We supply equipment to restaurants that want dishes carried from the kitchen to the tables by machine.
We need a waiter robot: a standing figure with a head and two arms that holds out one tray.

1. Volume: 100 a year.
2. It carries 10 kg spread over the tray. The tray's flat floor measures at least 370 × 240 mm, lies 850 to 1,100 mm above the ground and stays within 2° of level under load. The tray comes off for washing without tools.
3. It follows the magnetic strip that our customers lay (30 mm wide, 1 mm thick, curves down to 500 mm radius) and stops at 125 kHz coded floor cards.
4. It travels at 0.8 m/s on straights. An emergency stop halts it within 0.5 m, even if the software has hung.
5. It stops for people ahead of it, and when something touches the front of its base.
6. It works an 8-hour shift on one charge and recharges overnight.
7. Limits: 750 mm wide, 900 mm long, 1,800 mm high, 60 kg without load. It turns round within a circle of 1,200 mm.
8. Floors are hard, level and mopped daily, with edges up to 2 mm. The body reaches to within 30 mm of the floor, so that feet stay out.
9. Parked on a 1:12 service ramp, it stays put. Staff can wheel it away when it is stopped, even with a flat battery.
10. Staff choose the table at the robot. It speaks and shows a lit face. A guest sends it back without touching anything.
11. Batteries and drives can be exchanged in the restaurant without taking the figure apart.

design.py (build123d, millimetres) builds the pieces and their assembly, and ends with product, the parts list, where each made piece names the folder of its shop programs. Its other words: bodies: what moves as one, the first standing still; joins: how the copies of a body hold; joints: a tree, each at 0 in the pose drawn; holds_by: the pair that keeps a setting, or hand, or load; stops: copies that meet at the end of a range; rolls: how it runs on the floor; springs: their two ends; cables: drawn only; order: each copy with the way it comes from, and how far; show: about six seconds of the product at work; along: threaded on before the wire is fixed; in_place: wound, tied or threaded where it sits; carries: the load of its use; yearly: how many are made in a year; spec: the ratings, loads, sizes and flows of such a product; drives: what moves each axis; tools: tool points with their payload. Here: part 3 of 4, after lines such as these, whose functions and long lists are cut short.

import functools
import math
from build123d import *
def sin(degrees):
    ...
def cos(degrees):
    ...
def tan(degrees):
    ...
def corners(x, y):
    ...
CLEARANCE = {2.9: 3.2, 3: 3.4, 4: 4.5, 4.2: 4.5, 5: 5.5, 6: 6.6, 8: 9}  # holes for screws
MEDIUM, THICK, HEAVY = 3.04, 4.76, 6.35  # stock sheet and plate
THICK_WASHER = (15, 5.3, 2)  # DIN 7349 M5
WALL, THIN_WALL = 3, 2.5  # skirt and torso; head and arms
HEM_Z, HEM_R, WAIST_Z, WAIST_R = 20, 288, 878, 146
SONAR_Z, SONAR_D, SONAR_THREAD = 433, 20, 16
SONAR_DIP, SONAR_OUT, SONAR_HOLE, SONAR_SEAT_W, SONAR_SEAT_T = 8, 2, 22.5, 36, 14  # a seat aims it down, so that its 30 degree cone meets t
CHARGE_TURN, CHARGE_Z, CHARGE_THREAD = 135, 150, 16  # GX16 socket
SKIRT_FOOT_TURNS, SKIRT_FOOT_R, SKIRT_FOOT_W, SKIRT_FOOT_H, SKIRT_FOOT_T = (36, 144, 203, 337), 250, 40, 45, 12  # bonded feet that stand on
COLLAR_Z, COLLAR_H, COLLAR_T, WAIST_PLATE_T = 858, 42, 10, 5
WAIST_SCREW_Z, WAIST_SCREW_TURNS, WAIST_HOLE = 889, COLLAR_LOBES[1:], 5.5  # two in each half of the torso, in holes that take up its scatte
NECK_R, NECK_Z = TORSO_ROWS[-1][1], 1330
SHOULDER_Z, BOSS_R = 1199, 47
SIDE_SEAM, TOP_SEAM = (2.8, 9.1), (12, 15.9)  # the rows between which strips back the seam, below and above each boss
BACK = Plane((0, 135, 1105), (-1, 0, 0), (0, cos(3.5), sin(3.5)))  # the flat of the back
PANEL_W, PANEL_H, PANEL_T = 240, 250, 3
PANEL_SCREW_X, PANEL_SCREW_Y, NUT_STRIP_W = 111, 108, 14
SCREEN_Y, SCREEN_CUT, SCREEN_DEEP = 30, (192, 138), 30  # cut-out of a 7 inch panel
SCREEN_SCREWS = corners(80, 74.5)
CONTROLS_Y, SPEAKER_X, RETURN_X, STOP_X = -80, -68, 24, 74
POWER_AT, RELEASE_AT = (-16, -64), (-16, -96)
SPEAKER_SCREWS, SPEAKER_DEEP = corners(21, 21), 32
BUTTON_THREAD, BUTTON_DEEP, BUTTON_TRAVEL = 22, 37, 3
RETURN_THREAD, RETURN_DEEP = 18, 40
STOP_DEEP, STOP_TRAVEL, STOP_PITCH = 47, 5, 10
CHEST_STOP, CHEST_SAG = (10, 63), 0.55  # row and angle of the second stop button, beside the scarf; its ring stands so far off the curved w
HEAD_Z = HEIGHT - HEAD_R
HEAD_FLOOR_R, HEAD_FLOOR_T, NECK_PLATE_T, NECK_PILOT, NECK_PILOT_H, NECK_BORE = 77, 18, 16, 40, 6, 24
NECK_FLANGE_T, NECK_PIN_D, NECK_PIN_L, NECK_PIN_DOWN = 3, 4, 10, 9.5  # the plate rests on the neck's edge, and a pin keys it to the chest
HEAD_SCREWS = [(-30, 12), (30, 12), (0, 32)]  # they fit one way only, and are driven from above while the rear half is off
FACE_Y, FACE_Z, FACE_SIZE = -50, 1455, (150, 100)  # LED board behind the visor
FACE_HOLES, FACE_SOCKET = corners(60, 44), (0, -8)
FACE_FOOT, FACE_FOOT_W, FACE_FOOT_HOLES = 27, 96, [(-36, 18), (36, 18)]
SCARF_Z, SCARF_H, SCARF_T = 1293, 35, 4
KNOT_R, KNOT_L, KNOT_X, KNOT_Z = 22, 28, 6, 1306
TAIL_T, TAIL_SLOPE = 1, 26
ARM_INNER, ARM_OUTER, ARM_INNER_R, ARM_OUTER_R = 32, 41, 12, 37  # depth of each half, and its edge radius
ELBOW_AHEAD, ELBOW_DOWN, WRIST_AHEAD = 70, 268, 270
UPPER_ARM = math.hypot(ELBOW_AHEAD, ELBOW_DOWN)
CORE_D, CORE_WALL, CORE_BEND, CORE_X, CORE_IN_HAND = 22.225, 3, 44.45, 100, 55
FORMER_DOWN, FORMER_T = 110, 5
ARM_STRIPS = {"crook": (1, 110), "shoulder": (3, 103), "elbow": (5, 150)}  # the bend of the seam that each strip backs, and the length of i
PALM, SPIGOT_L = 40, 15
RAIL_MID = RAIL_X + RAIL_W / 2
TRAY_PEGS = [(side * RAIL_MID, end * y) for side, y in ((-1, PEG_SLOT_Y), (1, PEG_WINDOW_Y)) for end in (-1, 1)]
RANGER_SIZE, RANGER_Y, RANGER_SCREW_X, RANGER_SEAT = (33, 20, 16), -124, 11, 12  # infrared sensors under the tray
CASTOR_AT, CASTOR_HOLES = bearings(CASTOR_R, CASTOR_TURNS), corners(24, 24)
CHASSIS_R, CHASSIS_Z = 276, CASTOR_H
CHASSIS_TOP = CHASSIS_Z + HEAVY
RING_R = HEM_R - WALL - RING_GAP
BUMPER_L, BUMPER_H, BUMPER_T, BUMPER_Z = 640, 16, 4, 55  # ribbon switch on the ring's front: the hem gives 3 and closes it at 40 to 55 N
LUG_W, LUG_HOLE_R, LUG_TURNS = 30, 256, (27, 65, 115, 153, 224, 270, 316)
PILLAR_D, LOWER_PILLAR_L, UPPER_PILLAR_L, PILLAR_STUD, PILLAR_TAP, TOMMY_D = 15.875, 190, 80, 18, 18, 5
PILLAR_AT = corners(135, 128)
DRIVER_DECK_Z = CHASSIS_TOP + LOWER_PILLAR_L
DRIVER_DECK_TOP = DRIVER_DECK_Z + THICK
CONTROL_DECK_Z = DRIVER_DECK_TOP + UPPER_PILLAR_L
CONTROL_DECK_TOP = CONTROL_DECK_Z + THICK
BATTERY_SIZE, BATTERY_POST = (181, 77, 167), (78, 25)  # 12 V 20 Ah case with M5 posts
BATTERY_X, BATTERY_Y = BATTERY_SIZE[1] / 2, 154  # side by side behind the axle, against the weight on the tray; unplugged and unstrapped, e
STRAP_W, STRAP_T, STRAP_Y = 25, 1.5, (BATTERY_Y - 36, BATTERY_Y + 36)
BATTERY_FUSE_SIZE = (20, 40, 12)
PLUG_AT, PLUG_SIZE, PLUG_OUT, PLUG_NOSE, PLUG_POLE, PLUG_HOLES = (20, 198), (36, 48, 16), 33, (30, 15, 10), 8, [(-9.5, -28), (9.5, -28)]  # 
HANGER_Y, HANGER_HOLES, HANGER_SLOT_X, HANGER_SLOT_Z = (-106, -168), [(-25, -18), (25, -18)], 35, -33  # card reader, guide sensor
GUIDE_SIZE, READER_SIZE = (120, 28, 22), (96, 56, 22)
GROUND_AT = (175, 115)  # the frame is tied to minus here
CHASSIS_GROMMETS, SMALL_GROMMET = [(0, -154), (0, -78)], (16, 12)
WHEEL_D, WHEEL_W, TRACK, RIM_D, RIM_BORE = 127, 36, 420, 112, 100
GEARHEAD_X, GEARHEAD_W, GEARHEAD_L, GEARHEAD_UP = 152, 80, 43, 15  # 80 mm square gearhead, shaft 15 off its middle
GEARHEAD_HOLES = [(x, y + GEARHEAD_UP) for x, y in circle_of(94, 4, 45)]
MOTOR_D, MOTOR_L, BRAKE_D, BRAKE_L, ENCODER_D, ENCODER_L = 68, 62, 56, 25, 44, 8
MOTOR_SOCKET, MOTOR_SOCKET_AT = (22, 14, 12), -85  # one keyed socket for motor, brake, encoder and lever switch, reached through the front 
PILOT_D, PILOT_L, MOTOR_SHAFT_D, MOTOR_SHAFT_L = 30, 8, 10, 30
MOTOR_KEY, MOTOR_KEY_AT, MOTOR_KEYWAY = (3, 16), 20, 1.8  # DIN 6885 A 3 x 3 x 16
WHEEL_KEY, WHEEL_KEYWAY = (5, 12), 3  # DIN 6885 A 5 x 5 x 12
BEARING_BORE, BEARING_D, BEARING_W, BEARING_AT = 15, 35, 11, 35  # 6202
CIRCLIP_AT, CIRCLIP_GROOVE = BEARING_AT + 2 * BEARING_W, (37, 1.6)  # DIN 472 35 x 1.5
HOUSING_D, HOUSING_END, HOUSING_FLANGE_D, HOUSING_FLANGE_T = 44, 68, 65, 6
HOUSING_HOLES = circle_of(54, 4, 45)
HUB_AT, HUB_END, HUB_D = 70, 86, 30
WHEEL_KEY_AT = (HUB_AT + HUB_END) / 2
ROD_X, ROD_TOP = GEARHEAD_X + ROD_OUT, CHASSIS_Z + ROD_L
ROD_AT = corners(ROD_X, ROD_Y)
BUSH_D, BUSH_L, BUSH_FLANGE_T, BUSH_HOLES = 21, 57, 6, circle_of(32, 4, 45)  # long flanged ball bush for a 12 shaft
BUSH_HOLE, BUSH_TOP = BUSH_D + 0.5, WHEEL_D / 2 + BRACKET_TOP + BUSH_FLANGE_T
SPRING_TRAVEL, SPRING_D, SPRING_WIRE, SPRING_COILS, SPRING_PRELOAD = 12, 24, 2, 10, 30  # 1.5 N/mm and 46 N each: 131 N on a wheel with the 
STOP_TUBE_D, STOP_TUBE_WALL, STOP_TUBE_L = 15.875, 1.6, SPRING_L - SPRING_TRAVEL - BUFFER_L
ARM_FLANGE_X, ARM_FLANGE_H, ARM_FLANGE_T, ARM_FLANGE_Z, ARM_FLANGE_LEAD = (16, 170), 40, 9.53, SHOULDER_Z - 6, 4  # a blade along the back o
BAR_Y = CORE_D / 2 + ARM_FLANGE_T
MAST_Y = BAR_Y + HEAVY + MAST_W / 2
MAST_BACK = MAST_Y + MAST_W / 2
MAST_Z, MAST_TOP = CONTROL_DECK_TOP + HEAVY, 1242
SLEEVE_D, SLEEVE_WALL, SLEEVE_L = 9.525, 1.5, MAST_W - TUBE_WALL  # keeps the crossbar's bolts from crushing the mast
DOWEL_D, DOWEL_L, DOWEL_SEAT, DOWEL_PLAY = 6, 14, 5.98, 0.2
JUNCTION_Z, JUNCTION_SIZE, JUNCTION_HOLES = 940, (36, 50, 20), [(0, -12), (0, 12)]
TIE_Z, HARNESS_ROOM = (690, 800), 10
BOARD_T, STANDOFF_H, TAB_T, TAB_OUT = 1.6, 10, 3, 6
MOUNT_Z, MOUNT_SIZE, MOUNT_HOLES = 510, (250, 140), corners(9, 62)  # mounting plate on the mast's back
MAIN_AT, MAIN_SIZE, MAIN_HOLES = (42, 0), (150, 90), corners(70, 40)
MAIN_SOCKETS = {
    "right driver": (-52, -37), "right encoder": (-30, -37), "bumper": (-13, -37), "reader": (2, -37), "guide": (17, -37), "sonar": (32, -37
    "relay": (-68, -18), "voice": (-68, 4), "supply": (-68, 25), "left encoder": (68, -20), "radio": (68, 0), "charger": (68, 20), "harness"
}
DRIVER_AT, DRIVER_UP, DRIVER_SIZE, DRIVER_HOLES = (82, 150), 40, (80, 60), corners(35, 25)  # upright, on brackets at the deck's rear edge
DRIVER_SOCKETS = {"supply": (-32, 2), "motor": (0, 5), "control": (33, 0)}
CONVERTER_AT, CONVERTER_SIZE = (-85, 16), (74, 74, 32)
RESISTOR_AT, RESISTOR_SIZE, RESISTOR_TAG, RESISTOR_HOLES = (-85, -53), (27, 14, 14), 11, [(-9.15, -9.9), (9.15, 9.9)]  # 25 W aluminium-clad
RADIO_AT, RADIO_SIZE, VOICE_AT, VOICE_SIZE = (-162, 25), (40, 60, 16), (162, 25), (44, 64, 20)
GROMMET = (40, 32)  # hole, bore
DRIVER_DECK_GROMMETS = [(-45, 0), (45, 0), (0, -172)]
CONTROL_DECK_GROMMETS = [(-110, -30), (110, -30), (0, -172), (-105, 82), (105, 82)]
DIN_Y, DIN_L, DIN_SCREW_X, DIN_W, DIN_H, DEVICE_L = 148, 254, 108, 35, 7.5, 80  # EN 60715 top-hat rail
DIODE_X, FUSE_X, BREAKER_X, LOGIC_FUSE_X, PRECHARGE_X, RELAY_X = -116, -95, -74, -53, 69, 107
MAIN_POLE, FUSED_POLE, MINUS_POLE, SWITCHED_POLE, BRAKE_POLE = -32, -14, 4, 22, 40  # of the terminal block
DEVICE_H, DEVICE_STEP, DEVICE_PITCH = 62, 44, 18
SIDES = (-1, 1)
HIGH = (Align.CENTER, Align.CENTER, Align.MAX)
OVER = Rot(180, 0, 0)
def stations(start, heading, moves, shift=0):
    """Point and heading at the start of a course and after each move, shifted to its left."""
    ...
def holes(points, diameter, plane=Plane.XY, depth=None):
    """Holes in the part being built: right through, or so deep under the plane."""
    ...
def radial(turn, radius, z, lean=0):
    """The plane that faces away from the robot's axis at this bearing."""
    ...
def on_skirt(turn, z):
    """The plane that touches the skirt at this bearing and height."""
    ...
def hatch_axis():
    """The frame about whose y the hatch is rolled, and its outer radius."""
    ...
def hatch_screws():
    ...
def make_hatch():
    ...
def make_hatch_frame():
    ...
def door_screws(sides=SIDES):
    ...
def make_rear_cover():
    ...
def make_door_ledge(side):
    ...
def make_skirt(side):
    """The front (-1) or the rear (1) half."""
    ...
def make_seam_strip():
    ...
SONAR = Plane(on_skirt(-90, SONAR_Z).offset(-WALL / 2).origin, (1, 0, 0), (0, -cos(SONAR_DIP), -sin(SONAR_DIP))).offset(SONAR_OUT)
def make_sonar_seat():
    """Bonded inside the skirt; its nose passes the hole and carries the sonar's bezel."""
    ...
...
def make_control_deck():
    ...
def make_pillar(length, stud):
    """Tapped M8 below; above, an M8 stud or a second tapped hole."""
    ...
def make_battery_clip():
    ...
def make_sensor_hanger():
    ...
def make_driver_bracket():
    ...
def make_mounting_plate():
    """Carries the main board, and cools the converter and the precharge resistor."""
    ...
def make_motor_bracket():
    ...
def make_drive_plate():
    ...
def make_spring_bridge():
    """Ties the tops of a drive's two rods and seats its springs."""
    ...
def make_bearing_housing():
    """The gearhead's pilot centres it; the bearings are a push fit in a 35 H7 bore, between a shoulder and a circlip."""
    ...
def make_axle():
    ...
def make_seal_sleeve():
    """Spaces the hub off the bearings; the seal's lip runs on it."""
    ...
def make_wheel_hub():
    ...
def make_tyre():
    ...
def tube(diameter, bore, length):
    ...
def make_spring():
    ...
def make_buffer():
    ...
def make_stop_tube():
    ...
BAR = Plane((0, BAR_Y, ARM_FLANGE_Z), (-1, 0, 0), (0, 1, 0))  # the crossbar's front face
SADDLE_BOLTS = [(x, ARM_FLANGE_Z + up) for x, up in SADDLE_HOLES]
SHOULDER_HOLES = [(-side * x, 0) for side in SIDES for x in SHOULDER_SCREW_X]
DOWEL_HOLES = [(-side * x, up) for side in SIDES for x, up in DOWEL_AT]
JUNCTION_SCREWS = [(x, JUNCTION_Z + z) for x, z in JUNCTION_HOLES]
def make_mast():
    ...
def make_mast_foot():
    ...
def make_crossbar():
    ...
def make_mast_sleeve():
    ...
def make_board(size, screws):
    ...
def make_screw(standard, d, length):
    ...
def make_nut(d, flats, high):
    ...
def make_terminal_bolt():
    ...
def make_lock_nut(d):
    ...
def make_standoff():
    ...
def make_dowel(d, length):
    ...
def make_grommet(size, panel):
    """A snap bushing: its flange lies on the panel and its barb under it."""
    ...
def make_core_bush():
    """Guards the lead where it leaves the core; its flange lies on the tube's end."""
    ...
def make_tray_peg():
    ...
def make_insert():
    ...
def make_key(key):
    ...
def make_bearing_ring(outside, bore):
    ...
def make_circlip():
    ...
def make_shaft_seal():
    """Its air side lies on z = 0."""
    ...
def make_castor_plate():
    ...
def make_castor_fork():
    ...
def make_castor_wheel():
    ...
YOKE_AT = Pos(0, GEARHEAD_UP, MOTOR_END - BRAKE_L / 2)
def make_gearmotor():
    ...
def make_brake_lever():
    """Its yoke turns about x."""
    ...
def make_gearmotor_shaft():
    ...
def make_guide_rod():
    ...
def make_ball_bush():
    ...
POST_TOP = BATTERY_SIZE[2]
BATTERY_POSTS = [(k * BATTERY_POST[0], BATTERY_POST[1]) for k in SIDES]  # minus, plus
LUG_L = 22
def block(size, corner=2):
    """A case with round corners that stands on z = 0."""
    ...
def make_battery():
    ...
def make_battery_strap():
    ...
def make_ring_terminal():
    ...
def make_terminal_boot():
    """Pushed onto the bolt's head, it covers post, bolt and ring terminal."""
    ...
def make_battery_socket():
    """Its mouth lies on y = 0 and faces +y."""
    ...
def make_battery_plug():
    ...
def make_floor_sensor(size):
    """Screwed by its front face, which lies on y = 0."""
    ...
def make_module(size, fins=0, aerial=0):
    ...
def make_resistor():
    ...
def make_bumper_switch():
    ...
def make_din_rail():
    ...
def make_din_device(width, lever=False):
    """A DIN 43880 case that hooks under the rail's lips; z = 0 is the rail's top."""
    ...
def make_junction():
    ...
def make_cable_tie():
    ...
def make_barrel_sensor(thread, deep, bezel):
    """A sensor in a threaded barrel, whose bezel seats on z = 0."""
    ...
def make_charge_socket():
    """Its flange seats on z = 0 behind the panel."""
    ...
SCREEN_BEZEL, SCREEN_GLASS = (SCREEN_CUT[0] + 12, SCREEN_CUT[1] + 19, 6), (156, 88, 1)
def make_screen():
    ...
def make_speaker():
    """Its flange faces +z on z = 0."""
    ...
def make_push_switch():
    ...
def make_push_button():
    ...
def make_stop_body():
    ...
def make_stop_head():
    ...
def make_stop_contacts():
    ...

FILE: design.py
def make_ranger():
    """Hangs under z = 0 and looks along -y."""
    with BuildPart() as ranger:
        Box(*RANGER_SIZE, align=HIGH)
        fillet(ranger.edges().filter_by(Axis.Y), 1.5)
        holes([(k * 6, -RANGER_SIZE[2] / 2) for k in SIDES], 7, Plane.XZ.offset(RANGER_SIZE[1] / 2), 1)  # sender and receiver
        holes([(k * RANGER_SCREW_X, 0) for k in SIDES], CLEARANCE[3])
        holes([(k * RANGER_SCREW_X, 0) for k in SIDES], 6.4, Plane.XY.offset(-RANGER_SEAT), RANGER_SIZE[2])
    return ranger.part


# ---------------------------------------------------------------- Where things stand


def at(z, points, down=False):
    """Places at one height, for screws that go in from above or (down) from below."""
    return [Pos(x, y, z) * (OVER if down else Pos()) for x, y in points]


def axle(side):
    return Plane((side * GEARHEAD_X, 0, WHEEL_D / 2), (0, side, 0), (side, 0, 0)).location


def on_axles(*places):
    return [axle(side) * place for side in SIDES for place in places]


def blade(side):
    return Plane((0, BAR_Y - ARM_FLANGE_T / 2, ARM_FLANGE_Z), (side, 0, 0), (0, -side, 0)).offset(-ARM_FLANGE_T / 2).location


def rail(side):
    return RAIL_AT * Rot(0, 0, 90 - 90 * side)


def former(side):
    down = (ELBOW_AHEAD / UPPER_ARM, -ELBOW_DOWN / UPPER_ARM, 0)
    frame = Plane(Vector(down) * FORMER_DOWN, (side * down[1], -side * down[0], 0), down)
    return arm_plane(side).location * frame.location


def arm_strips(name):
    """A strip lies from the start of its bend in the left arm, and turned over from the bend's end in the right."""
    marks = stations(*arm_course())[ARM_STRIPS[name][0] :]
    return [arm_plane(side).location * Pos(point) * Rot(0, 0, heading) * Rot(0, 90 + 90 * side, 0) for side, (point, heading) in zip(SIDES, marks)]


def on(plane, height, points):
    return [plane.location * place for place in at(height, points)]


HATCH_AT = hatch_axis()[0].location
COVER_SEATS = [Plane(HATCH_AT * seat.location) for seat in hatch_screws()] + door_screws()
ROD_PLACES = sorted(ROD_AT)  # the left pair, then the right
BATTERY_AT = [Pos(k * BATTERY_X, BATTERY_Y, CHASSIS_TOP) * Rot(0, 0, -90) for k in SIDES]  # minus is nearest the rear cover
POST_AT = [battery * Pos(x, y, POST_TOP) * Rot(0, 0, 90) for battery in BATTERY_AT for x, y in BATTERY_POSTS] + [Pos(*GROUND_AT, CHASSIS_TOP) * Rot(0, 0, -90)]
BATTERY_FUSE_AT = [battery * Pos(0, BATTERY_POST[1], POST_TOP) * Rot(0, 0, 90) for battery in BATTERY_AT]
SENSOR_Z = CHASSIS_Z + HANGER_SLOT_Z
DIN_TOP = CONTROL_DECK_TOP + DIN_H
CHARGE = on_skirt(CHARGE_TURN, CHARGE_Z)
SONAR_DEEP = 24
PANEL = BACK.offset(PANEL_T)
STOP_AT = [PANEL.location * Pos(STOP_X, CONTROLS_Y), CHEST.location]
MAST_REAR = Plane((0, MAST_BACK, 0), (-1, 0, 0), (0, 1, 0))
MOUNT = Plane(MAST_REAR.location * Pos(0, MOUNT_Z, MEDIUM))
DRIVERS = [Plane(place * Pos(0, 0, DRIVER_UP) * Rot(90, 0, 0)) for place in DRIVER_FOOT_AT]
FACE = Plane((0, FACE_Y, FACE_Z), (1, 0, 0), (0, -1, 0))
STANDOFF_AT = [*on(DRIVERS[0], 0, DRIVER_HOLES), *on(DRIVERS[1], 0, DRIVER_HOLES), *on(MOUNT, 0, MAIN_POSTS), *on(FACE, -STANDOFF_H, FACE_HOLES)]
FACE_FOOT_AT = Pos(0, FACE_Y + STANDOFF_H, NECK_Z + HEAD_FLOOR_T)
TAILS = Plane((KNOT_X, KNOT_Y, KNOT_Z), (1, 0, 0), (0, -cos(TAIL_SLOPE), sin(TAIL_SLOPE)))
RANGER_AT = [RAIL_AT * Pos(side * RAIL_MID, RANGER_Y, -THICK) for side in SIDES]

if __name__ == "__main__":
    cap = functools.partial(make_screw, "ISO4762")
    button = functools.partial(make_screw, "ISO7380")
    pan = functools.partial(make_screw, "ISO7045")
    tapping = functools.partial(make_screw, "TAPPING")

    def each(places, piece):
        return [place * piece for place in places]

    assembly = Compound(children=[
        Pos(0, 0, CHASSIS_Z) * make_chassis(),  # Chassis-1
        Pos(0, 0, CHASSIS_Z) * make_skirt_ring(),  # Skirt ring-1
        *each([Pos(0, 0, CHASSIS_Z) * Rot(0, 0, turn) for turn in LUG_TURNS], make_ring_lug()),  # Ring lug
        *each(at(CHASSIS_TOP, LUG_SCREWS), cap(5, 12)),  # Lug screw
        Pos(0, 0, BUMPER_Z) * make_bumper_switch(),  # Bumper switch-1
        *each(at(CHASSIS_Z, CASTOR_AT), make_castor_plate()),  # Castor plate
        *each(at(CHASSIS_Z, CASTOR_AT), make_castor_fork()),  # Castor fork
        *each(at(CHASSIS_Z, CASTOR_AT), make_castor_wheel()),  # Castor wheel
        *each(at(CHASSIS_Z - 2, CASTOR_BOLTS, True), cap(6, 16)),  # Castor bolt
        *each(at(CHASSIS_TOP, CASTOR_BOLTS), make_lock_nut(6)),  # Castor nut
        *each(at(CHASSIS_Z, CHASSIS_GROMMETS), make_grommet(SMALL_GROMMET, HEAVY)),  # Chassis grommet
        *each([Pos(0, y, CHASSIS_Z) for y in HANGER_Y], make_sensor_hanger()),  # Sensor hanger
        *each(at(CHASSIS_Z - MEDIUM, HANGER_SCREWS, True), cap(5, 8)),  # Hanger screw
        Pos(0, HANGER_Y[0], SENSOR_Z) * make_floor_sensor(READER_SIZE),  # Card reader-1
        Pos(0, HANGER_Y[1], SENSOR_Z) * make_floor_sensor(GUIDE_SIZE),  # Guide sensor-1
        *each([Pos(k * HANGER_SLOT_X, y - MEDIUM, SENSOR_Z) * Rot(90, 0, 0) for y in HANGER_Y for k in SIDES], cap(4, 10)),  # Sensor screw
        # wheel drives
        *each([Pos(0, 0, CHASSIS_Z) * Rot(0, 0, 90 - 90 * side) for side in SIDES], make_drive_plate()),  # Drive plate
        *each(at(CHASSIS_Z - THICK, DRIVE_SCREWS, True), cap(5, 12)),  # Drive screw
        *each(at(CHASSIS_Z, ROD_PLACES), make_guide_rod()),  # Guide rod
        *each(at(ROD_TOP, [(side * ROD_X, 0) for side in SIDES]), make_spring_bridge()),  # Spring bridge
        *each(at(CHASSIS_Z - THICK, ROD_PLACES, True) + at(ROD_TOP + THICK, ROD_PLACES), cap(6, 20)),  # Rod screw
        *each(at(CHASSIS_Z, ROD_PLACES) + at(BUSH_TOP + SPRING_TRAVEL, ROD_PLACES), make_buffer()),  # Buffer
        *each(at(ROD_TOP - STOP_TUBE_L, ROD_PLACES), make_stop_tube()),  # Stop tube
        *each(at(BUSH_TOP, ROD_PLACES), make_spring()),  # Suspension spring
        *each(at(BUSH_TOP - BUSH_FLANGE_T, ROD_PLACES), make_ball_bush()),  # Ball bush
        *each(at(BUSH_TOP, [(x + u, y + v) for x, y in ROD_PLACES for u, v in BUSH_HOLES]), cap(4, 12)),  # Bush screw
        *each(on_axles(Pos()), make_motor_bracket()),  # Motor bracket
        *each(on_axles(Pos()), make_gearmotor()),  # Gearmotor
        *each(on_axles(Pos()), make_gearmotor_shaft()),  # Gearmotor shaft
        *each(on_axles(YOKE_AT), make_brake_lever()),  # Brake lever
        *each(on_axles(*at(THICK, GEARHEAD_HOLES)), cap(5, 16)),  # Motor screw
        *each(on_axles(Pos(MOTOR_SHAFT_D / 2 - MOTOR_KEYWAY, 0, MOTOR_KEY_AT) * Rot(0, 90, 0)), make_key(MOTOR_KEY)),  # Motor key
        *each(on_axles(Pos()), make_bearing_housing()),  # Bearing housing
        *each(on_axles(*at(THICK + HOUSING_FLANGE_T, HOUSING_HOLES)), cap(4, 10)),  # Housing screw
        *each(on_axles(Pos(0, 0, BEARING_AT), Pos(0, 0, BEARING_AT + BEARING_W)), make_bearing_ring(BEARING_D, 21.8)),  # Bearing outer ring
        *each(on_axles(Pos(0, 0, BEARING_AT), Pos(0, 0, BEARING_AT + BEARING_W)), make_bearing_ring(21.4, BEARING_BORE)),  # Bearing inner ring
        *each(on_axles(Pos(0, 0, CIRCLIP_AT)), make_circlip()),  # Circlip
        *each(on_axles(Pos(0, 0, HOUSING_END - 1) * OVER), make_shaft_seal()),  # Shaft seal
        *each(on_axles(Pos()), make_axle()),  # Axle
        *each(on_axles(Pos()), make_seal_sleeve()),  # Seal sleeve
        *each(on_axles(Pos(BEARING_BORE / 2 - WHEEL_KEYWAY, 0, WHEEL_KEY_AT) * Rot(0, 90, 0)), make_key(WHEEL_KEY)),  # Wheel key
        *each(on_axles(Pos()), make_wheel_hub()),  # Wheel hub
        *each(on_axles(Pos()), make_tyre()),  # Tyre
        *each(on_axles(Pos(0, 0, HUB_END)), tube(20, 6.4, 1.5)),  # Wheel washer
        *each(on_axles(Pos(0, 0, HUB_END + 1.5)), cap(6, 12)),  # Wheel screw
        # batteries and decks
        *each([Pos(0, 0, CHASSIS_TOP) * place for place in CLIP_AT], make_battery_clip()),  # Battery clip
        *each(at(CHASSIS_TOP + MEDIUM, CLIP_SCREWS), cap(5, 8)),  # Clip screw
        *each(BATTERY_AT, make_battery()),  # Battery

        *each([Pos(0, y, CHASSIS_Z) for y in STRAP_Y], make_battery_strap()),  # Battery strap
        *each(POST_AT, make_ring_terminal()),  # Ring terminal
        *each([place * Pos(0, 0, 1) for place in POST_AT], make_terminal_bolt()),  # Terminal screw
        *each(POST_AT[:-1], make_terminal_boot()),  # Terminal boot
        *each(BATTERY_FUSE_AT, block(BATTERY_FUSE_SIZE, 4)),  # Battery fuse
        *each(at(DRIVER_DECK_TOP, PLUG_PLACES), make_battery_socket()),  # Battery socket
        *each(at(DRIVER_DECK_TOP + PLUG_SIZE[2], PLUG_SCREWS), pan(3, 20)),  # Battery socket screw
        *each(at(DRIVER_DECK_TOP, PLUG_PLACES), make_battery_plug()),  # Battery plug
        *each(at(CHASSIS_TOP, PILLAR_AT), make_pillar(LOWER_PILLAR_L, True)),  # Lower pillar
        *each(at(DRIVER_DECK_TOP, PILLAR_AT), make_pillar(UPPER_PILLAR_L, False)),  # Upper pillar
        *each(at(CHASSIS_Z, PILLAR_AT, True) + at(CONTROL_DECK_TOP, PILLAR_AT), cap(8, 20)),  # Pillar screw
        Pos(0, 0, DRIVER_DECK_Z) * make_driver_deck(),  # Driver deck-1
        Pos(0, 0, CONTROL_DECK_Z) * make_control_deck(),  # Control deck-1
        *each(at(DRIVER_DECK_Z, DRIVER_DECK_GROMMETS) + at(CONTROL_DECK_Z, CONTROL_DECK_GROMMETS), make_grommet(GROMMET, THICK)),  # Deck grommet
        *each(DRIVER_FOOT_AT, make_driver_bracket()),  # Driver bracket
        *each(at(DRIVER_DECK_TOP + MEDIUM, DRIVER_FOOT_SCREWS), pan(4, 8)),  # Driver bracket screw
        MOUNT.offset(-MEDIUM).location * make_mounting_plate(),  # Mounting plate-1
        *each(on(MOUNT, 0, MOUNT_HOLES), tapping(4.2, 13)),  # Mounting plate screw
        *each(STANDOFF_AT, make_standoff()),  # Standoff
        *each([place * Pos(0, 0, STANDOFF_H + BOARD_T) for place in STANDOFF_AT], pan(3, 6)),  # Board screw
        *each([face.offset(STANDOFF_H).location for face in DRIVERS], make_board(DRIVER_SIZE, DRIVER_HOLES)),  # Driver board
        MOUNT.location * Pos(*MAIN_AT, STANDOFF_H) * make_board(MAIN_SIZE, MAIN_HOLES),  # Main board-1
        MOUNT.location * Pos(*CONVERTER_AT) * make_module(CONVERTER_SIZE, fins=9),  # Converter-1
        MOUNT.location * Pos(*RESISTOR_AT) * make_resistor(),  # Precharge resistor-1
        *each(on(MOUNT, TAB_T, RESISTOR_SCREWS), pan(3, 6)),  # Resistor screw
        Pos(*RADIO_AT, CONTROL_DECK_TOP) * make_module(RADIO_SIZE, aerial=50),  # Radio-1
        Pos(*VOICE_AT, CONTROL_DECK_TOP) * make_module(VOICE_SIZE),  # Voice module-1
        *each(on(MOUNT, TAB_T, tabs(CONVERTER_SIZE, CONVERTER_AT)) + at(CONTROL_DECK_TOP + TAB_T, tabs(RADIO_SIZE, RADIO_AT) + tabs(VOICE_SIZE, VOICE_AT)), pan(4, 8)),  # Module screw
        Pos(0, DIN_Y, CONTROL_DECK_TOP) * make_din_rail(),  # DIN rail-1
        *each(at(CONTROL_DECK_TOP + 1, DIN_SCREWS), pan(4, 6)),  # DIN rail screw
        Pos(FUSE_X, DIN_Y, DIN_TOP) * make_din_device(DEVICE_PITCH),  # Fuse holder-1
        Pos(BREAKER_X, DIN_Y, DIN_TOP) * make_din_device(DEVICE_PITCH, lever=True),  # Breaker-1
        Pos(LOGIC_FUSE_X, DIN_Y, DIN_TOP) * make_din_device(DEVICE_PITCH),  # Logic fuse holder-1
        Pos(MINUS_POLE, DIN_Y, DIN_TOP) * make_din_device(5 * DEVICE_PITCH),  # Terminal block-1
        Pos(PRECHARGE_X, DIN_Y, DIN_TOP) * make_din_device(2 * DEVICE_PITCH),  # Precharge relay-1
        Pos(RELAY_X, DIN_Y, DIN_TOP) * make_din_device(2 * DEVICE_PITCH),  # Motor relay-1
        Pos(DIODE_X, DIN_Y, DIN_TOP) * make_din_device(DEVICE_PITCH),  # Charge diode-1
        # mast and shoulders
        Pos(0, MAST_Y, CONTROL_DECK_TOP) * make_mast_foot(),  # Mast foot-1
        Pos(0, MAST_Y, 0) * make_mast(),  # Mast-1
        *each(at(MAST_Z, MAST_BOLTS), cap(8, 25)),  # Mast bolt
        *each(at(CONTROL_DECK_Z, MAST_BOLTS, True), make_lock_nut(8)),  # Mast nut
        *each([Pos(0, MAST_Y, z) for z in TIE_Z], make_cable_tie()),  # Cable tie
        MAST_REAR.location * Pos(0, JUNCTION_Z) * make_junction(),  # Junction block-1
        *each([MAST_REAR.location * place for place in at(JUNCTION_SIZE[2], JUNCTION_SCREWS)], tapping(4.2, 25)),  # Junction screw
        BAR.location * make_crossbar(),  # Crossbar-1
        *each([MAST_REAR.location * place for place in at(-SLEEVE_L, SADDLE_BOLTS)], make_mast_sleeve()),  # Mast sleeve
        *each([MAST_REAR.location * place for place in at(0, SADDLE_BOLTS)], tube(12, 6.4, 1.6)),  # Saddle washer
        *each([MAST_REAR.location * place for place in at(1.6, SADDLE_BOLTS)], cap(6, 50)),  # Saddle bolt
        *each([blade(side) for side in SIDES], make_arm_flange()),  # Arm flange
        *each([BAR.location * place for place in at(HEAVY - DOWEL_L, DOWEL_HOLES)], make_dowel(DOWEL_D, DOWEL_L)),  # Shoulder dowel
        *each([BAR.location * place for place in at(HEAVY, SHOULDER_HOLES)], cap(8, 16)),  # Shoulder screw
        # skirt
        make_skirt(-1),  # Skirt front-1
        make_skirt(1),  # Skirt rear-1
        *each([Rot(0, 0, 180), Rot(0, 0, 0)], make_seam_strip()),  # Seam strip
        HATCH_AT * make_hatch_frame(),  # Hatch frame-1
        HATCH_AT * make_hatch(),  # Hatch-1
        make_door_ledge(-1),  # Left door ledge-1
        make_door_ledge(1),  # Right door ledge-1
        make_rear_cover(),  # Rear cover-1
        *each([seat.location for seat in COVER_SEATS + head_screws()], tapping(2.9, 9.5)),  # Cover screw
        *each([Rot(0, 0, turn) for turn in SKIRT_FOOT_TURNS], make_skirt_foot()),  # Skirt foot
        *each(at(CHASSIS_Z, SKIRT_SCREWS, True), tube(*THICK_WASHER)),  # Skirt washer
        *each(at(CHASSIS_Z - THICK_WASHER[2], SKIRT_SCREWS, True), cap(5, 16)),  # Skirt screw
        SONAR.location * make_sonar_seat(),  # Sonar seat-1
        SONAR.location * make_barrel_sensor(SONAR_THREAD, SONAR_DEEP, SONAR_D),  # Sonar-1
        SONAR.offset(-SONAR_SEAT_T).location * OVER * make_nut(SONAR_THREAD, 19, 3),  # Sonar nut-1
        CHARGE.offset(-WALL - 0.15).location * make_charge_socket(),  # Charge socket-1
        CHARGE.location * make_nut(CHARGE_THREAD, 18, 2),  # Charge socket nut-1
        Pos(0, 0, COLLAR_Z) * make_collar(),  # Waist collar-1
        Pos(0, 0, COLLAR_Z + WAIST_PLATE_T) * make_waist_plate(),  # Waist plate-1
        # torso and back panel
        make_torso(-1),  # Torso front-1
        make_torso(1),  # Torso rear-1
        make_torso_strip(-1, SIDE_SEAM),  # Left side strip-1
        make_torso_strip(1, SIDE_SEAM),  # Right side strip-1
        make_torso_strip(-1, TOP_SEAM),  # Left top strip-1
        make_torso_strip(1, TOP_SEAM),  # Right top strip-1
        *each([radial(turn, WAIST_R + 0.1, WAIST_SCREW_Z).location for turn in WAIST_SCREW_TURNS], tapping(4.2, 13)),  # Waist screw
        *each([BACK.location * Pos(k * PANEL_SCREW_X, 0, -WALL - THICK) for k in SIDES], make_nut_strip()),  # Nut strip
        Pos(0, 0, NECK_Z) * make_neck_plate(),  # Neck plate-1
        Pos(0, 0, NECK_Z) * NECK_PIN_AT.location * OVER * make_dowel(NECK_PIN_D, NECK_PIN_L),  # Neck pin-1
        BACK.location * make_back_panel(),  # Back panel-1
        *each([PANEL.location * place for place in at(0, corners(PANEL_SCREW_X, PANEL_SCREW_Y))], button(4, 10)),  # Panel screw
        PANEL.location * Pos(0, SCREEN_Y) * make_screen(),  # Screen-1
        PANEL.location * Pos(0, SCREEN_Y, SCREEN_BEZEL[2] - SCREEN_GLASS[2]) * block(SCREEN_GLASS),  # Screen glass-1
        *each([BACK.location * Pos(0, SCREEN_Y) * place for place in at(0, SCREEN_SCREWS, True)], pan(3, 6)),  # Screen screw
        BACK.location * Pos(SPEAKER_X, CONTROLS_Y) * make_speaker(),  # Speaker-1
        *each([PANEL.location * Pos(SPEAKER_X, CONTROLS_Y) * place for place in at(0, SPEAKER_SCREWS)], pan(3, 10)),  # Speaker screw
        *each([BACK.location * Pos(SPEAKER_X, CONTROLS_Y) * place for place in at(-2, SPEAKER_SCREWS, True)], make_lock_nut(3)),  # Speaker nut
        PANEL.location * Pos(*POWER_AT) * make_push_switch(),  # Power switch-1
        PANEL.location * Pos(*POWER_AT) * make_push_button(),  # Power button-1
        BACK.location * Pos(*POWER_AT) * OVER * make_nut(BUTTON_THREAD, 25, 3),  # Power switch nut-1
        PANEL.location * Pos(*RELEASE_AT) * make_push_switch(),  # Release switch-1
        PANEL.location * Pos(*RELEASE_AT) * make_push_button(),  # Release button-1
        BACK.location * Pos(*RELEASE_AT) * OVER * make_nut(BUTTON_THREAD, 25, 3),  # Release switch nut-1
        PANEL.location * Pos(RETURN_X, CONTROLS_Y) * make_barrel_sensor(RETURN_THREAD, RETURN_DEEP, RETURN_THREAD + 4),  # Return sensor-1
        BACK.location * Pos(RETURN_X, CONTROLS_Y) * OVER * make_nut(RETURN_THREAD, 24, 4),  # Return sensor nut-1
        *each(STOP_AT, make_stop_body()),  # Stop button body
        *each(STOP_AT, make_stop_head()),  # Stop button head
        *each([BACK.location * Pos(STOP_X, CONTROLS_Y) * OVER, CHEST.offset(-WALL - CHEST_SAG).location * OVER], tube(29, BUTTON_THREAD, 6)),  # Stop button ring
        *each(STOP_AT, make_stop_contacts()),  # Stop button contacts
        # head and scarf
        make_head(-1),  # Head front-1
        make_head(1),  # Head rear-1
        *each(HEAD_LUG_AT, make_head_lug()),  # Head lug
        make_visor(),  # Visor-1
        *each([Pos(0, 0, HEAD_Z) * Rot(0, 90 * side, 0) for side in SIDES], make_ear_cap()),  # Ear cap
        Pos(0, 0, NECK_Z) * make_head_floor(),  # Head floor-1
        *each(at(CHASSIS_TOP, SKIRT_SCREWS, True) + [seat.location for side in SIDES for seat in palm_seats(side)], make_insert()),  # Insert
        *each(at(NECK_Z + HEAD_FLOOR_T, HEAD_SCREWS), tube(10, 5.3, 1)),  # Head washer
        *each(at(NECK_Z + HEAD_FLOOR_T + 1, HEAD_SCREWS), cap(5, 30)),  # Head screw
        FACE_FOOT_AT * make_face_bracket(),  # Face bracket-1
        *each([FACE_FOOT_AT * place for place in at(MEDIUM, FACE_FOOT_HOLES)], tapping(2.9, 9.5)),  # Face bracket screw
        FACE.location * make_board(FACE_SIZE, FACE_HOLES),  # Face board-1
        Pos(0, 0, SCARF_Z) * make_scarf_band(),  # Scarf band-1
        TAILS.location * make_scarf_knot(),  # Scarf knot-1
        TAILS.location * make_scarf_tails(),  # Scarf tails-1
        # arms and tray
        make_arm_core(-1),  # Left arm core-1
        make_arm_core(1),  # Right arm core-1
        *each([Pos(side * CORE_X, 0, SHOULDER_Z) * Rot(0, -90 * side, 0) for side in SIDES], make_core_bush()),  # Core bush
        *each([former(side) for side in SIDES], make_arm_former()),  # Arm former
        *each(arm_strips("crook"), make_arm_strip("crook")),  # Crook strip
        *each(arm_strips("shoulder"), make_arm_strip("shoulder")),  # Shoulder strip
        *each(arm_strips("elbow"), make_arm_strip("elbow")),  # Elbow strip
        arm_plane(-1).location * make_arm_shell(-1, False),  # Left arm inner shell-1
        arm_plane(-1).location * make_arm_shell(-1, True),  # Left arm outer shell-1
        arm_plane(1).location * make_arm_shell(1, False),  # Right arm inner shell-1
        arm_plane(1).location * make_arm_shell(1, True),  # Right arm outer shell-1
        arm_plane(-1).location * Pos(WRIST_AHEAD, -ELBOW_DOWN) * make_hand(-1),  # Left hand-1
        arm_plane(1).location * Pos(WRIST_AHEAD, -ELBOW_DOWN) * make_hand(1),  # Right hand-1
        *each([rail(side) for side in SIDES], make_tray_rail()),  # Tray rail
        *each([seat.offset(THICK).location for side in SIDES for seat in palm_seats(side)], tube(*THICK_WASHER)),  # Rail washer
        *each([seat.offset(THICK + THICK_WASHER[2]).location for side in SIDES for seat in palm_seats(side)], cap(5, 16)),  # Rail screw
        *each(RANGER_AT, make_ranger()),  # Range sensor
        *each([place * Pos(k * RANGER_SCREW_X, 0, -RANGER_SEAT) * OVER for place in RANGER_AT for k in SIDES], pan(3, 16)),  # Range sensor screw
        RAIL_AT * make_tray(),  # Tray-1
        *each([RAIL_AT * place for place in at(0, TRAY_PEGS)], make_tray_peg()),  # Tray peg
    ])


# ---------------------------------------------------------------- Cables


def xyz(point):
    return [round(v, 3) for v in Vector(point)]


def lead(d, *points, colour="black", moving=()):
    """A cable led by corners, each rounded to a little over three diameters or to its fourth figure; moving is its start on a sprung body."""
    route = [Vector(*tuple(p)[:3]) for p in points]
    ways = [(b - a).normalized() for a, b in zip(route, route[1:])]
    marks = [(route[0], ways[0])]
    for point, corner, before, after in zip(points[1:], route[1:], ways, ways[1:]):
        cut = (tuple(point) + (3.2 * d,))[3] * tan(before.get_angle(after) / 2)
        marks += [(corner - before * cut, before), (corner + after * cut, after)]
    marks.append((route[-1], ways[-1]))
    marks = [mark for mark, following in zip(marks, marks[1:]) if (following[0] - mark[0]).length > 0.5] + marks[-1:]
    return {"d": d, "finish": f"{colour} rubber", "through": [*moving, *(["chassis", xyz(p), xyz(way)] for p, way in marks)]}


def onto(x, y, z, height):
    """The last two corners of a cable that comes in at a height and goes down into a socket."""
    return (x, y, height), (x, y, z)


def to_board(face, socket, out):
    """The last two corners of a cable that goes square into a board's socket from so far out."""
    return tuple(face.offset(STANDOFF_H + BOARD_T + z).from_local_coords(socket) for z in (out, 0))


def to_main(name, out=18, up=0):
    return to_board(MOUNT, Vector(MAIN_AT) + MAIN_SOCKETS[name] + (0, up), out)


def up_to_main(name, z, out=18):
    """Upright from this height to a socket's level, and into it."""
    corner, end = to_main(name, out)
    return (corner.X, corner.Y, z), corner, end


def round_to_main(name, side=-1, out=18):
    """Round the edge of the mounting plate into a socket."""
    corner, end = to_main(name, out)
    return (side * (MOUNT_SIZE[0] / 2 + 16), corner.Y, corner.Z), corner, end


def to_driver(side, name, out):
    return to_board(DRIVERS[side > 0], DRIVER_SOCKETS[name], out)


def up_mast(beside, z, x):
    """From this height up beside the mast, ahead of the mounting plate, and on up the mast's back to the junction block."""
    top = MOUNT_Z + MOUNT_SIZE[1] / 2
    return (beside, MAST_BACK - 7, z), (beside, MAST_BACK - 7, top + 4), (beside, MAST_BACK + 6, top + 40), (x, MAST_BACK + 4, TIE_Z[0] - 25), (x, MAST_BACK + 4, JUNCTION_FOOT)


def onto_device(x, y, height):
    return onto(x, DIN_Y + y, DIN_TOP + DEVICE_STEP, height)


def to_device(x, end, z, out):
    """The last two corners of a cable that enters the front (-1) or the rear (1) of a device on the DIN rail."""
    return (x, DIN_Y + end * (DEVICE_L / 2 + out), z), (x, DIN_Y + end * DEVICE_L / 2, z)


def to_panel(x, y, deep):
    return PANEL.from_local_coords((x, y, -deep - 26)), PANEL.from_local_coords((x, y, -deep))


def under_panel(x, y, deep):
    return PANEL.from_local_coords((x, y - 55, -deep)), PANEL.from_local_coords((x, y, -deep))


def to_converter(end, out):
    """Into its lower (-1) or upper (1) face."""
    x, y = CONVERTER_AT
    return tuple(MOUNT.from_local_coords((x + 29, y + end * (CONVERTER_SIZE[1] / 2 + more), 20)) for more in (out, 0))


def to_resistor(side):
    x, y = RESISTOR_AT
    return tuple(MOUNT.from_local_coords((x - side * (RESISTOR_SIZE[0] / 2 + RESISTOR_TAG + more), y, RESISTOR_SIZE[2] / 2)) for more in (12.5, 0))


def from_post(k):
    return (POST_AT[k] * Pos(0, LUG_L, 3)).position


def drive_leads(side):
    """Motor, encoder, brake and control lead of one drive; the first three hang in a bow between the sprung motor's plug and the deck."""
    name, top = ("left", "right")[side > 0], WHEEL_D / 2 + GEARHEAD_UP + MOTOR_D / 2 + MOTOR_SOCKET[1]
    motor, encoder, brake = ([[f"{name} carrier", [side * (GEARHEAD_X + MOTOR_SOCKET_AT), y, top], [0, 0, 1]]] for y in (-6, 1, 7))
    encoder_end = ((60, 98, 414), *up_to_main("right encoder", 414)) if side > 0 else round_to_main("left encoder")
    return [
        lead(5.5, (side * 82, -34, 188), (side * 48, -9, 220), (side * 48, -9, 296), (side * 164, 116, 296), (side * 136, 190, 290), *to_driver(side, "motor", 28), moving=motor),
        lead(4, (side * 52, 30, 185), (side * 36, -3, 220), (side * 36, -3, 326), (side * 104, -37, 326), (side * 104, -37, 414), *encoder_end, moving=encoder),
        lead(3.5, (side * 78, 38, 185), (side * 47, 8, 220), (side * 47, 8, 332), (98, 82 - 7 * side, 332), (98, 82 - 7 * side, LOW_TERMINAL),
             *to_device(BRAKE_POLE - 3 * side, -1, LOW_TERMINAL, 26 + 7 * side), moving=brake),
        lead(5, *to_driver(side, "control", 55 + 5 * side)[::-1], *up_to_main(f"{name} driver", 340, 137 + 5 * side), colour="grey"),
    ]


def to_plug(k, pole, end, out):
    """The last two corners of a wire that enters the plus (-1) or minus (1) pole of a battery's socket (-1) or plug (1)."""
    x, y = PLUG_PLACES[k][0] + pole * PLUG_POLE, PLUG_AT[1] + (PLUG_OUT if end > 0 else -PLUG_SIZE[1])
    return Vector(x, y + end * out, PLUG_Z), Vector(x, y, PLUG_Z)


def from_socket(k, pole, rise):
    corner, end = to_plug(k, pole, -1, 14)
    return end, corner, corner + Vector(0, 0, rise)


def battery_leads(k):
    """Plus post to fuse, fuse to plug, and minus post to plug; they are bolted on at the bench and come out with the battery."""
    before, after = ((BATTERY_FUSE_AT[k] * Pos(0, end * BATTERY_FUSE_SIZE[1] / 2, BATTERY_FUSE_SIZE[2] / 2)).position for end in SIDES)
    turn, end = to_plug(k, -1, 1, 14)
    return [
        lead(3.2, from_post(2 * k + 1), before, colour="red"),
        lead(3.2, after, after + (0, 14, 0), (turn.X, turn.Y - 22, after.Z), (turn.X, turn.Y, after.Z), turn, end, colour="red"),
        lead(3.2, from_post(2 * k), from_post(2 * k) + (0, 11, 0), *to_plug(k, 1, 1, 32)),
    ]


def ranger_lead(side):
    _, top, elbow, wrist = core_points(side)
    end = (RANGER_AT[side > 0] * Pos(side * RANGER_SIZE[0] / 2, 0, -RANGER_SIZE[2] / 2)).position
    return lead(
        3, (side * 12, MAST_BACK + 4, JUNCTION_TOP), (side * 12, MAST_BACK + 4, 1060), (side * 42, 68, 1085), (side * (CORE_X - 30), 0, 1135), (side * (CORE_X - 30), 0, SHOULDER_Z),
        (*top, CORE_BEND), (*elbow, CORE_BEND), wrist, on_arm(side, WRIST_AHEAD + CORE_IN_HAND + PALM + 12, -ELBOW_DOWN, -PALM - 12), end + Vector(side * 30, 22, -20), end + Vector(side * 14, 0, 0), end)


JUNCTION_TOP, JUNCTION_FOOT = JUNCTION_Z + JUNCTION_SIZE[1] / 2, JUNCTION_Z - JUNCTION_SIZE[1] / 2
PLUG_Z, LOW_TERMINAL, HIGH_TERMINAL = DRIVER_DECK_TOP + PLUG_SIZE[2] / 2, DIN_TOP + 15, DIN_TOP + 34
CONTACT = DEVICE_PITCH / 2  # a relay's first contact lies to the left of its middle, its second to the right


def link(a, b, end, z):
    """A red wire between two neighbours on the DIN rail."""
    return lead(3.2, *to_device(a, end, z, 14)[::-1], *to_device(b, end, z, 14), colour="red")


POWER_LEADS = [
    *battery_leads(0), *battery_leads(1),
    lead(3.2, *to_plug(0, 1, -1, 14)[::-1], *to_plug(1, -1, -1, 14), colour="red"),  # the sockets put the batteries in series
    lead(3.2, *from_socket(0, -1, 44), (-99, 78, PLUG_Z + 44), (-99, 78, LOW_TERMINAL), *to_device(BREAKER_X, -1, LOW_TERMINAL, 30), colour="red"),
    lead(3.2, *from_socket(1, 1, 50), (MINUS_POLE, 214, PLUG_Z + 50), *to_device(MINUS_POLE, 1, LOW_TERMINAL, 26)),
    link(DIODE_X, FUSE_X, 1, LOW_TERMINAL), link(FUSE_X, BREAKER_X, -1, HIGH_TERMINAL), link(BREAKER_X, MAIN_POLE, 1, HIGH_TERMINAL),
    link(MAIN_POLE, LOGIC_FUSE_X, -1, HIGH_TERMINAL), link(LOGIC_FUSE_X, FUSED_POLE, 1, LOW_TERMINAL),
    link(SWITCHED_POLE, PRECHARGE_X + CONTACT, 1, LOW_TERMINAL), link(PRECHARGE_X + CONTACT, RELAY_X + CONTACT, -1, LOW_TERMINAL),  # the brakes' way through both relays
    lead(5.5, *to_device(MINUS_POLE, 1, HIGH_TERMINAL, 22)[::-1], *to_device(PRECHARGE_X - CONTACT, 1, HIGH_TERMINAL, 22)), link(PRECHARGE_X - CONTACT, RELAY_X - CONTACT, -1, HIGH_TERMINAL),  # the drives' way
    lead(3.2, *to_resistor(-1)[::-1], (48, 75, 428), *onto_device(RELAY_X - CONTACT, -32, 428), colour="red"),
    lead(3.2, *to_resistor(1)[::-1], (122, 140, 445), *onto_device(RELAY_X - CONTACT, 32, 445), colour="red"),
    lead(5.5, *to_device(RELAY_X - CONTACT, 1, HIGH_TERMINAL, 43)[::-1], *to_driver(-1, "supply", 69)),
    lead(5.5, *to_device(RELAY_X - CONTACT, 1, LOW_TERMINAL, 24)[::-1], (RELAY_X - CONTACT, 212, 338), *to_driver(1, "supply", 50)),
    lead(5, *onto_device(SWITCHED_POLE, -32, 432)[::-1], *to_converter(-1, 30)),
    lead(5, *to_converter(1, 22)[::-1], (62, 124, 585), *to_main("supply", 44)),
    lead(5, CHARGE.offset(-WALL - 12).origin, CHARGE.offset(-52).origin, (-160, 160, 436), *onto_device(DIODE_X, -32, 436)),
    lead(3, *(CHARGE.from_local_coords((0, -4, -deep)) for deep in (WALL + 12, 58)), (-162, 144, 430), *round_to_main("charger"), colour="grey"),
    lead(5, *to_device(FUSED_POLE, -1, HIGH_TERMINAL, 20)[::-1], *up_mast(-25, HIGH_TERMINAL, -12)),
    lead(5, *to_device(BRAKE_POLE, -1, HIGH_TERMINAL, 20)[::-1], *up_mast(25, HIGH_TERMINAL, 5)),
    lead(3.2, from_post(4), from_post(4) + (14, 0, 0), (196, 110, LOW_TERMINAL - 9), (132, 200, LOW_TERMINAL - 9), *to_device(MINUS_POLE + 6, 1, LOW_TERMINAL - 9, 12), colour="green"),
    *(lead(4, *to_main("relay", 42, up)[::-1], *onto_device(x, -26, 460 + 3 * up)) for x, up in ((PRECHARGE_X, -4), (RELAY_X, 4))),
]
SIGNAL_LEADS = [
    lead(4, (*CHASSIS_GROMMETS[0], SENSOR_Z + GUIDE_SIZE[2] / 2), (*CHASSIS_GROMMETS[0], 130), (-8, -168, 220), (-8, -168, 424), *up_to_main("guide", 424), colour="grey"),
    lead(4, (*CHASSIS_GROMMETS[1], SENSOR_Z + READER_SIZE[2] / 2), (*CHASSIS_GROMMETS[1], 130), (5, -168, 220), (5, -168, 424), *up_to_main("reader", 424), colour="grey"),
    lead(3, *onto(0, -RING_R - BUMPER_T / 2, BUMPER_Z + BUMPER_H / 2, 96)[::-1], (0, -180, 120), (0, -180, 414), (-36, 40, 414), *up_to_main("bumper", 414), colour="grey"),
    lead(4, SONAR.offset(-SONAR_DEEP).origin, SONAR.offset(-60).origin, (-74, -60, 424), *up_to_main("sonar", 424), colour="grey"),
    lead(4, *onto(RADIO_AT[0], 5, CONTROL_DECK_TOP + RADIO_SIZE[2], 400)[::-1], *round_to_main("radio"), colour="grey"),
    lead(5, *onto(VOICE_AT[0], 5, CONTROL_DECK_TOP + VOICE_SIZE[2], 430)[::-1], *round_to_main("voice", 1, 30), colour="grey"),
    lead(3.5, *onto(VOICE_AT[0], 45, CONTROL_DECK_TOP + VOICE_SIZE[2], 424)[::-1], *up_mast(33, 424, 11)),
    lead(8, *up_to_main("harness", 600, 35)[::-1], (-4, MAST_BACK + 5, TIE_Z[0] - 25), (-4, MAST_BACK + 5, JUNCTION_FOOT), colour="grey"),
    lead(5, (0, MAST_BACK + 15, JUNCTION_TOP), (0, MAST_BACK + 15, 1000), *to_panel(0, -10, SCREEN_DEEP), colour="grey"),
    lead(4, (12, MAST_BACK + 15, JUNCTION_TOP), (12, MAST_BACK + 15, 985), *to_panel(*RELEASE_AT, BUTTON_DEEP)),
    lead(4, (JUNCTION_SIZE[0] / 2, MAST_BACK + 15, 959), (34, MAST_BACK + 15, 959), (34, MAST_BACK + 15, 1015), *to_panel(*POWER_AT, BUTTON_DEEP)),
    lead(4, (-12, MAST_BACK + 15, JUNCTION_TOP), (-12, MAST_BACK + 15, 980), *to_panel(RETURN_X, CONTROLS_Y, RETURN_DEEP), colour="grey"),
    lead(4, (-JUNCTION_SIZE[0] / 2, MAST_BACK + 12, 950), (-40, MAST_BACK + 12, 950), *under_panel(STOP_X - STOP_PITCH / 2, CONTROLS_Y - 19, STOP_DEEP - 8), colour="red"),
    lead(4, (JUNCTION_SIZE[0] / 2, MAST_BACK + 12, 928), (44, MAST_BACK + 12, 928), (60, -40, 1000), *(CHEST.from_local_coords((-STOP_PITCH / 2, up, 8 - STOP_DEEP)) for up in (-74, -19)), colour="red"),
    lead(3.5, (JUNCTION_SIZE[0] / 2, MAST_BACK + 12, 950), (40, MAST_BACK + 12, 950), *under_panel(SPEAKER_X, CONTROLS_Y - 20, SPEAKER_DEEP - 4)),
    lead(4, (0, MAST_BACK + 4, JUNCTION_TOP), (0, MAST_BACK + 4, 1120), (0, MAST_BACK + 16, 1150), (0, MAST_BACK + 16, 1260), (0, 0, 1260), (0, 0, FACE_Z + FACE_SOCKET[1]), FACE.from_local_coords(FACE_SOCKET), colour="grey"),
]


# ---------------------------------------------------------------- Product


def copies(name, count=1, first=1):
    return [f"{name}-{k}" for k in range(first, first + count)]


def share(k, *names):
    """The copies of the left (0) or right (1) side; a name with a number has so many on each side."""
    return [copy for name, count in (n if isinstance(n, tuple) else (n, 1) for n in names) for copy in copies(name, count, 1 + k * count)]


def made(material, finish, *names):
    return {name: {"folder": name.lower().replace(" ", "_"), "material": material, "finish": finish} for name in names}


def standard(size, *names):
    return {name: {"bought": size} for name in names}


def unit(name, material, finish, grams, *threads, **more):
    return {"bought": name, "material": material, "finish": finish, "grams": grams, **({"threads": list(threads)} if threads else {}), **more}

def thread(d, pitch, start, end, male=False):
    return {"male": male, "d": d, "pitch": pitch, "from": list(start), "to": list(end)}


def barrel(d, pitch, start, end, male=False):
    return thread(d, pitch, (0, 0, start), (0, 0, end), male)


def put(names, way=(0, 0, 1), travel=60, **more):
    return {"put": [names] if isinstance(names, str) else names, "from": xyz(way), "travel": travel, **more}


def first(name):
    return {"put": [name]}


def group(name, steps, *way, **more):
    return [{"group": name, "steps": steps}, put(f"@{name}", *way, **more)]


UP, DOWN, AHEAD, BEHIND = (0, 0, 1), (0, 0, -1), (0, -1, 0), (0, 1, 0)
NAMES, CASTORS = ("left", "right"), range(1, len(CASTOR_AT) + 1)
ARM_STRIP_NAMES = ("Crook strip", "Shoulder strip", "Elbow strip")
TORSO_STRIP_NAMES = ("Left side strip", "Right side strip", "Left top strip", "Right top strip")
GEARMOTOR = "DC gear motor 24 V 40 W, 80 mm square, 20:1, 150 rpm, 2 N m, with encoder and spring-applied brake 0.15 N m, 24 V 4 W, with latching hand release and a switch that is open while it is latched"
BATTERY_CONNECTOR = "battery connector pair, 2 poles, 50 A, keyed and shrouded"
CASTOR = "swivel castor 50 mm with rubber tread, 60 x 60 plate, 40 kg"
POWER_SWITCH = "latching push button switch 22 mm, stainless, 5 A, ring lit 24 V"
RELEASE_SWITCH = "momentary push button switch 22 mm, stainless, 1 changeover 5 A"
STOP_BUTTON = "emergency stop switch 22 mm, mushroom 40 mm, twist release, 2 NC 10 A"
RELAY = "DIN rail power relay, coil 12 V 1.2 W, 2 NO contacts 25 A at 24 V DC"
SCREEN = "7 inch touch screen 12 V 4 W, 5 V serial, panel mount"
CHARGE_SOCKET = "GX16 charging socket, 3 pins, 7 A"
SONAR_UNIT = "ultrasonic distance sensor M16, 12 V, 0.1 to 2 m, 5 V trigger and echo"
RETURN_UNIT = "diffuse photoelectric sensor M18, 12 V, NPN"
FLOOR_SENSOR_THREADS = [thread(4, 0.7, (k * HANGER_SLOT_X, 0, 0), (k * HANGER_SLOT_X, 10, 0)) for k in SIDES]


def drive_steps(k):
    out = (SIDES[k], 0, 0)
    back = (-SIDES[k], 0, 0)
    outer, inner = share(k, ("Bearing outer ring", 2)), share(k, ("Bearing inner ring", 2))
    spindle = [
        first(*share(k, "Bearing housing")), put([outer[0], inner[0]], out), put([outer[1], inner[1]], out), put(share(k, "Circlip"), out),
        put(share(k, "Axle"), back, 100), put(share(k, "Seal sleeve"), out), put(share(k, "Shaft seal"), out), put(share(k, "Wheel key"), (0, SIDES[k], 0), 10)]
    steps = [
        first(*share(k, "Motor bracket")), put(share(k, "Gearmotor", "Gearmotor shaft", "Brake lever"), back), put(share(k, ("Motor screw", 4)), out), put(share(k, "Motor key"), (0, SIDES[k], 0), 10),
        *group(f"{NAMES[k]} spindle", spindle, out), put(share(k, ("Housing screw", 4)), out),
        *group(f"{NAMES[k]} wheel", [first(*share(k, "Wheel hub")), {"put": share(k, "Tyre"), "in_place": "poured"}], out),
        put(share(k, "Wheel washer"), out), put(share(k, "Wheel screw"), out), put(share(k, ("Ball bush", 2)), UP, 70), put(share(k, ("Bush screw", 8)))]
    sprung = [
        first(*share(k, "Drive plate")), put(share(k, ("Guide rod", 2))), put(share(k, ("Rod screw", 2)), DOWN), put(share(k, ("Buffer", 2)), UP, 200),
        *group(f"{NAMES[k]} drive", steps, UP, 260), put(copies("Buffer", 2, 5 + 2 * k), UP, 120), put(share(k, ("Stop tube", 2)), UP, 120), put(share(k, ("Suspension spring", 2)), UP, 120),
        put(share(k, "Spring bridge")), put(copies("Rod screw", 2, 5 + 2 * k))]
    return [*group(f"{NAMES[k]} drive unit", sprung, DOWN, 260), put(share(k, ("Drive screw", 4)), DOWN)]


def battery_steps(k):
    steps = [first(*share(k, "Battery")), put(share(k, ("Ring terminal", 2))), put(share(k, ("Terminal screw", 2))), put(share(k, ("Terminal boot", 2))), put(share(k, "Battery fuse"))]
    return group(f"{NAMES[k]} battery", steps, BEHIND, 240)


def foot_steps(*feet):
    return [step for k in feet for step in group(f"skirt foot {k}", [first(f"Skirt foot-{k}"), put(f"Insert-{k}", DOWN)], -radial(SKIRT_FOOT_TURNS[k - 1], 1, 0).z_dir)]


def arm_steps(k):
    """The arm is built on the bench with its lead drawn in; its blade goes in through the torso's boss, and is screwed through the opening in the back."""
    side, name = SIDES[k], NAMES[k].title()
    out = arm_plane(side).z_dir * -side
    steps = [
        first(f"{name} arm core-1"), put(share(k, "Arm flange"), BEHIND), put(share(k, "Core bush"), (-side, 0, 0), 100), put(share(k, "Arm former"), out),
        *group(f"{NAMES[k]} hand", [first(f"{name} hand-1"), put(copies("Insert", 2, 5 + 2 * k), -out)], AHEAD, 90),
        {"put": [f"{name} arm inner shell-1"], "path": [xyz(out * -ARM_INNER), [-side * 240, 0, 0]]},
        *group(f"{NAMES[k]} outer shell", [first(f"{name} arm outer shell-1"), put(share(k, *ARM_STRIP_NAMES), -out)], out)]
    return [*group(f"{NAMES[k]} arm", steps, (side, 0, 0), 240), put(share(k, ("Shoulder screw", 3)), BEHIND, 140)]


def rail_steps(k):
    """The screws are tightened last, with the tray lying flat on both rails."""
    steps = [first(*share(k, "Tray rail")), put(share(k, "Range sensor"), DOWN), put(share(k, ("Range sensor screw", 2)), DOWN)]
    way = palm_seats(SIDES[k])[0].z_dir
    return [*group(f"{NAMES[k]} rail", steps, way, 40), put(share(k, ("Rail washer", 2)), way, 10), put(share(k, ("Rail screw", 2)), way, 18)]


def screw_steps(seats, start):
    return [put(f"Cover screw-{start + k}", seat.z_dir, 15) for k, seat in enumerate(seats)]


def hanger_steps(k, sensor):
    steps = [first(*share(k, "Sensor hanger")), put(sensor, BEHIND), put(share(k, ("Sensor screw", 2)), AHEAD)]
    return [*group(f"hanger {k + 1}", steps, DOWN), put(share(k, ("Hanger screw", 2)), DOWN)]


def arm_joins(k):
    name = NAMES[k].title()
    core, hand, rib, shells = f"{name} arm core-1", f"{name} hand-1", f"Arm former-{k + 1}", [f"{name} arm inner shell-1", f"{name} arm outer shell-1"]
    return [
        [f"Arm flange-{k + 1}", core, "weld"], [f"Core bush-{k + 1}", core, "press"],
        [*shells, "glue"], *([shell, other, "glue"] for shell in shells for other in (hand, rib, *share(k, *ARM_STRIP_NAMES))), [hand, core, "glue"], [rib, core, "glue"],
        *([insert, hand, "press"] for insert in copies("Insert", 2, 5 + 2 * k))]


def drive_joins(k):
    housing, shaft, hub = share(k, "Bearing housing", "Axle", "Wheel hub")
    return [
        [*share(k, "Shaft seal"), housing, "press"], [*share(k, "Circlip"), housing, "snap"],
        *([ring, shaft, "press"] for ring in share(k, ("Bearing inner ring", 2))), [*share(k, "Tyre"), hub, "overmould"]]


SKIRTS, TORSOS = ["Skirt front-1", "Skirt rear-1"], ["Torso front-1", "Torso rear-1"]
DEVICES = ["Fuse holder-1", "Breaker-1", "Logic fuse holder-1", "Terminal block-1", "Precharge relay-1", "Motor relay-1", "Charge diode-1"]

product = {
    "name": "Waiter robot",
    "yearly": 100,
    "pieces": {
        **made("ABS", "white paint", "Skirt front", "Skirt rear", "Hatch", "Rear cover", "Torso front", "Torso rear", "Back panel", "Head front", "Head rear",
               "Left arm inner shell", "Left arm outer shell", "Right arm inner shell", "Right arm outer shell", "Left hand", "Right hand"),
        **made("ABS", "white plastic", "Seam strip", "Waist collar", "Waist plate", "Arm former", "Skirt foot", "Sonar seat", *TORSO_STRIP_NAMES, *ARM_STRIP_NAMES),
        **made("PETG", "white plastic", "Head floor", "Head lug"),
        **made("ABS", "grey plastic", "Hatch frame", "Left door ledge", "Right door ledge"),
        **made("acrylic", "#2a0d0d plastic", "Visor"),
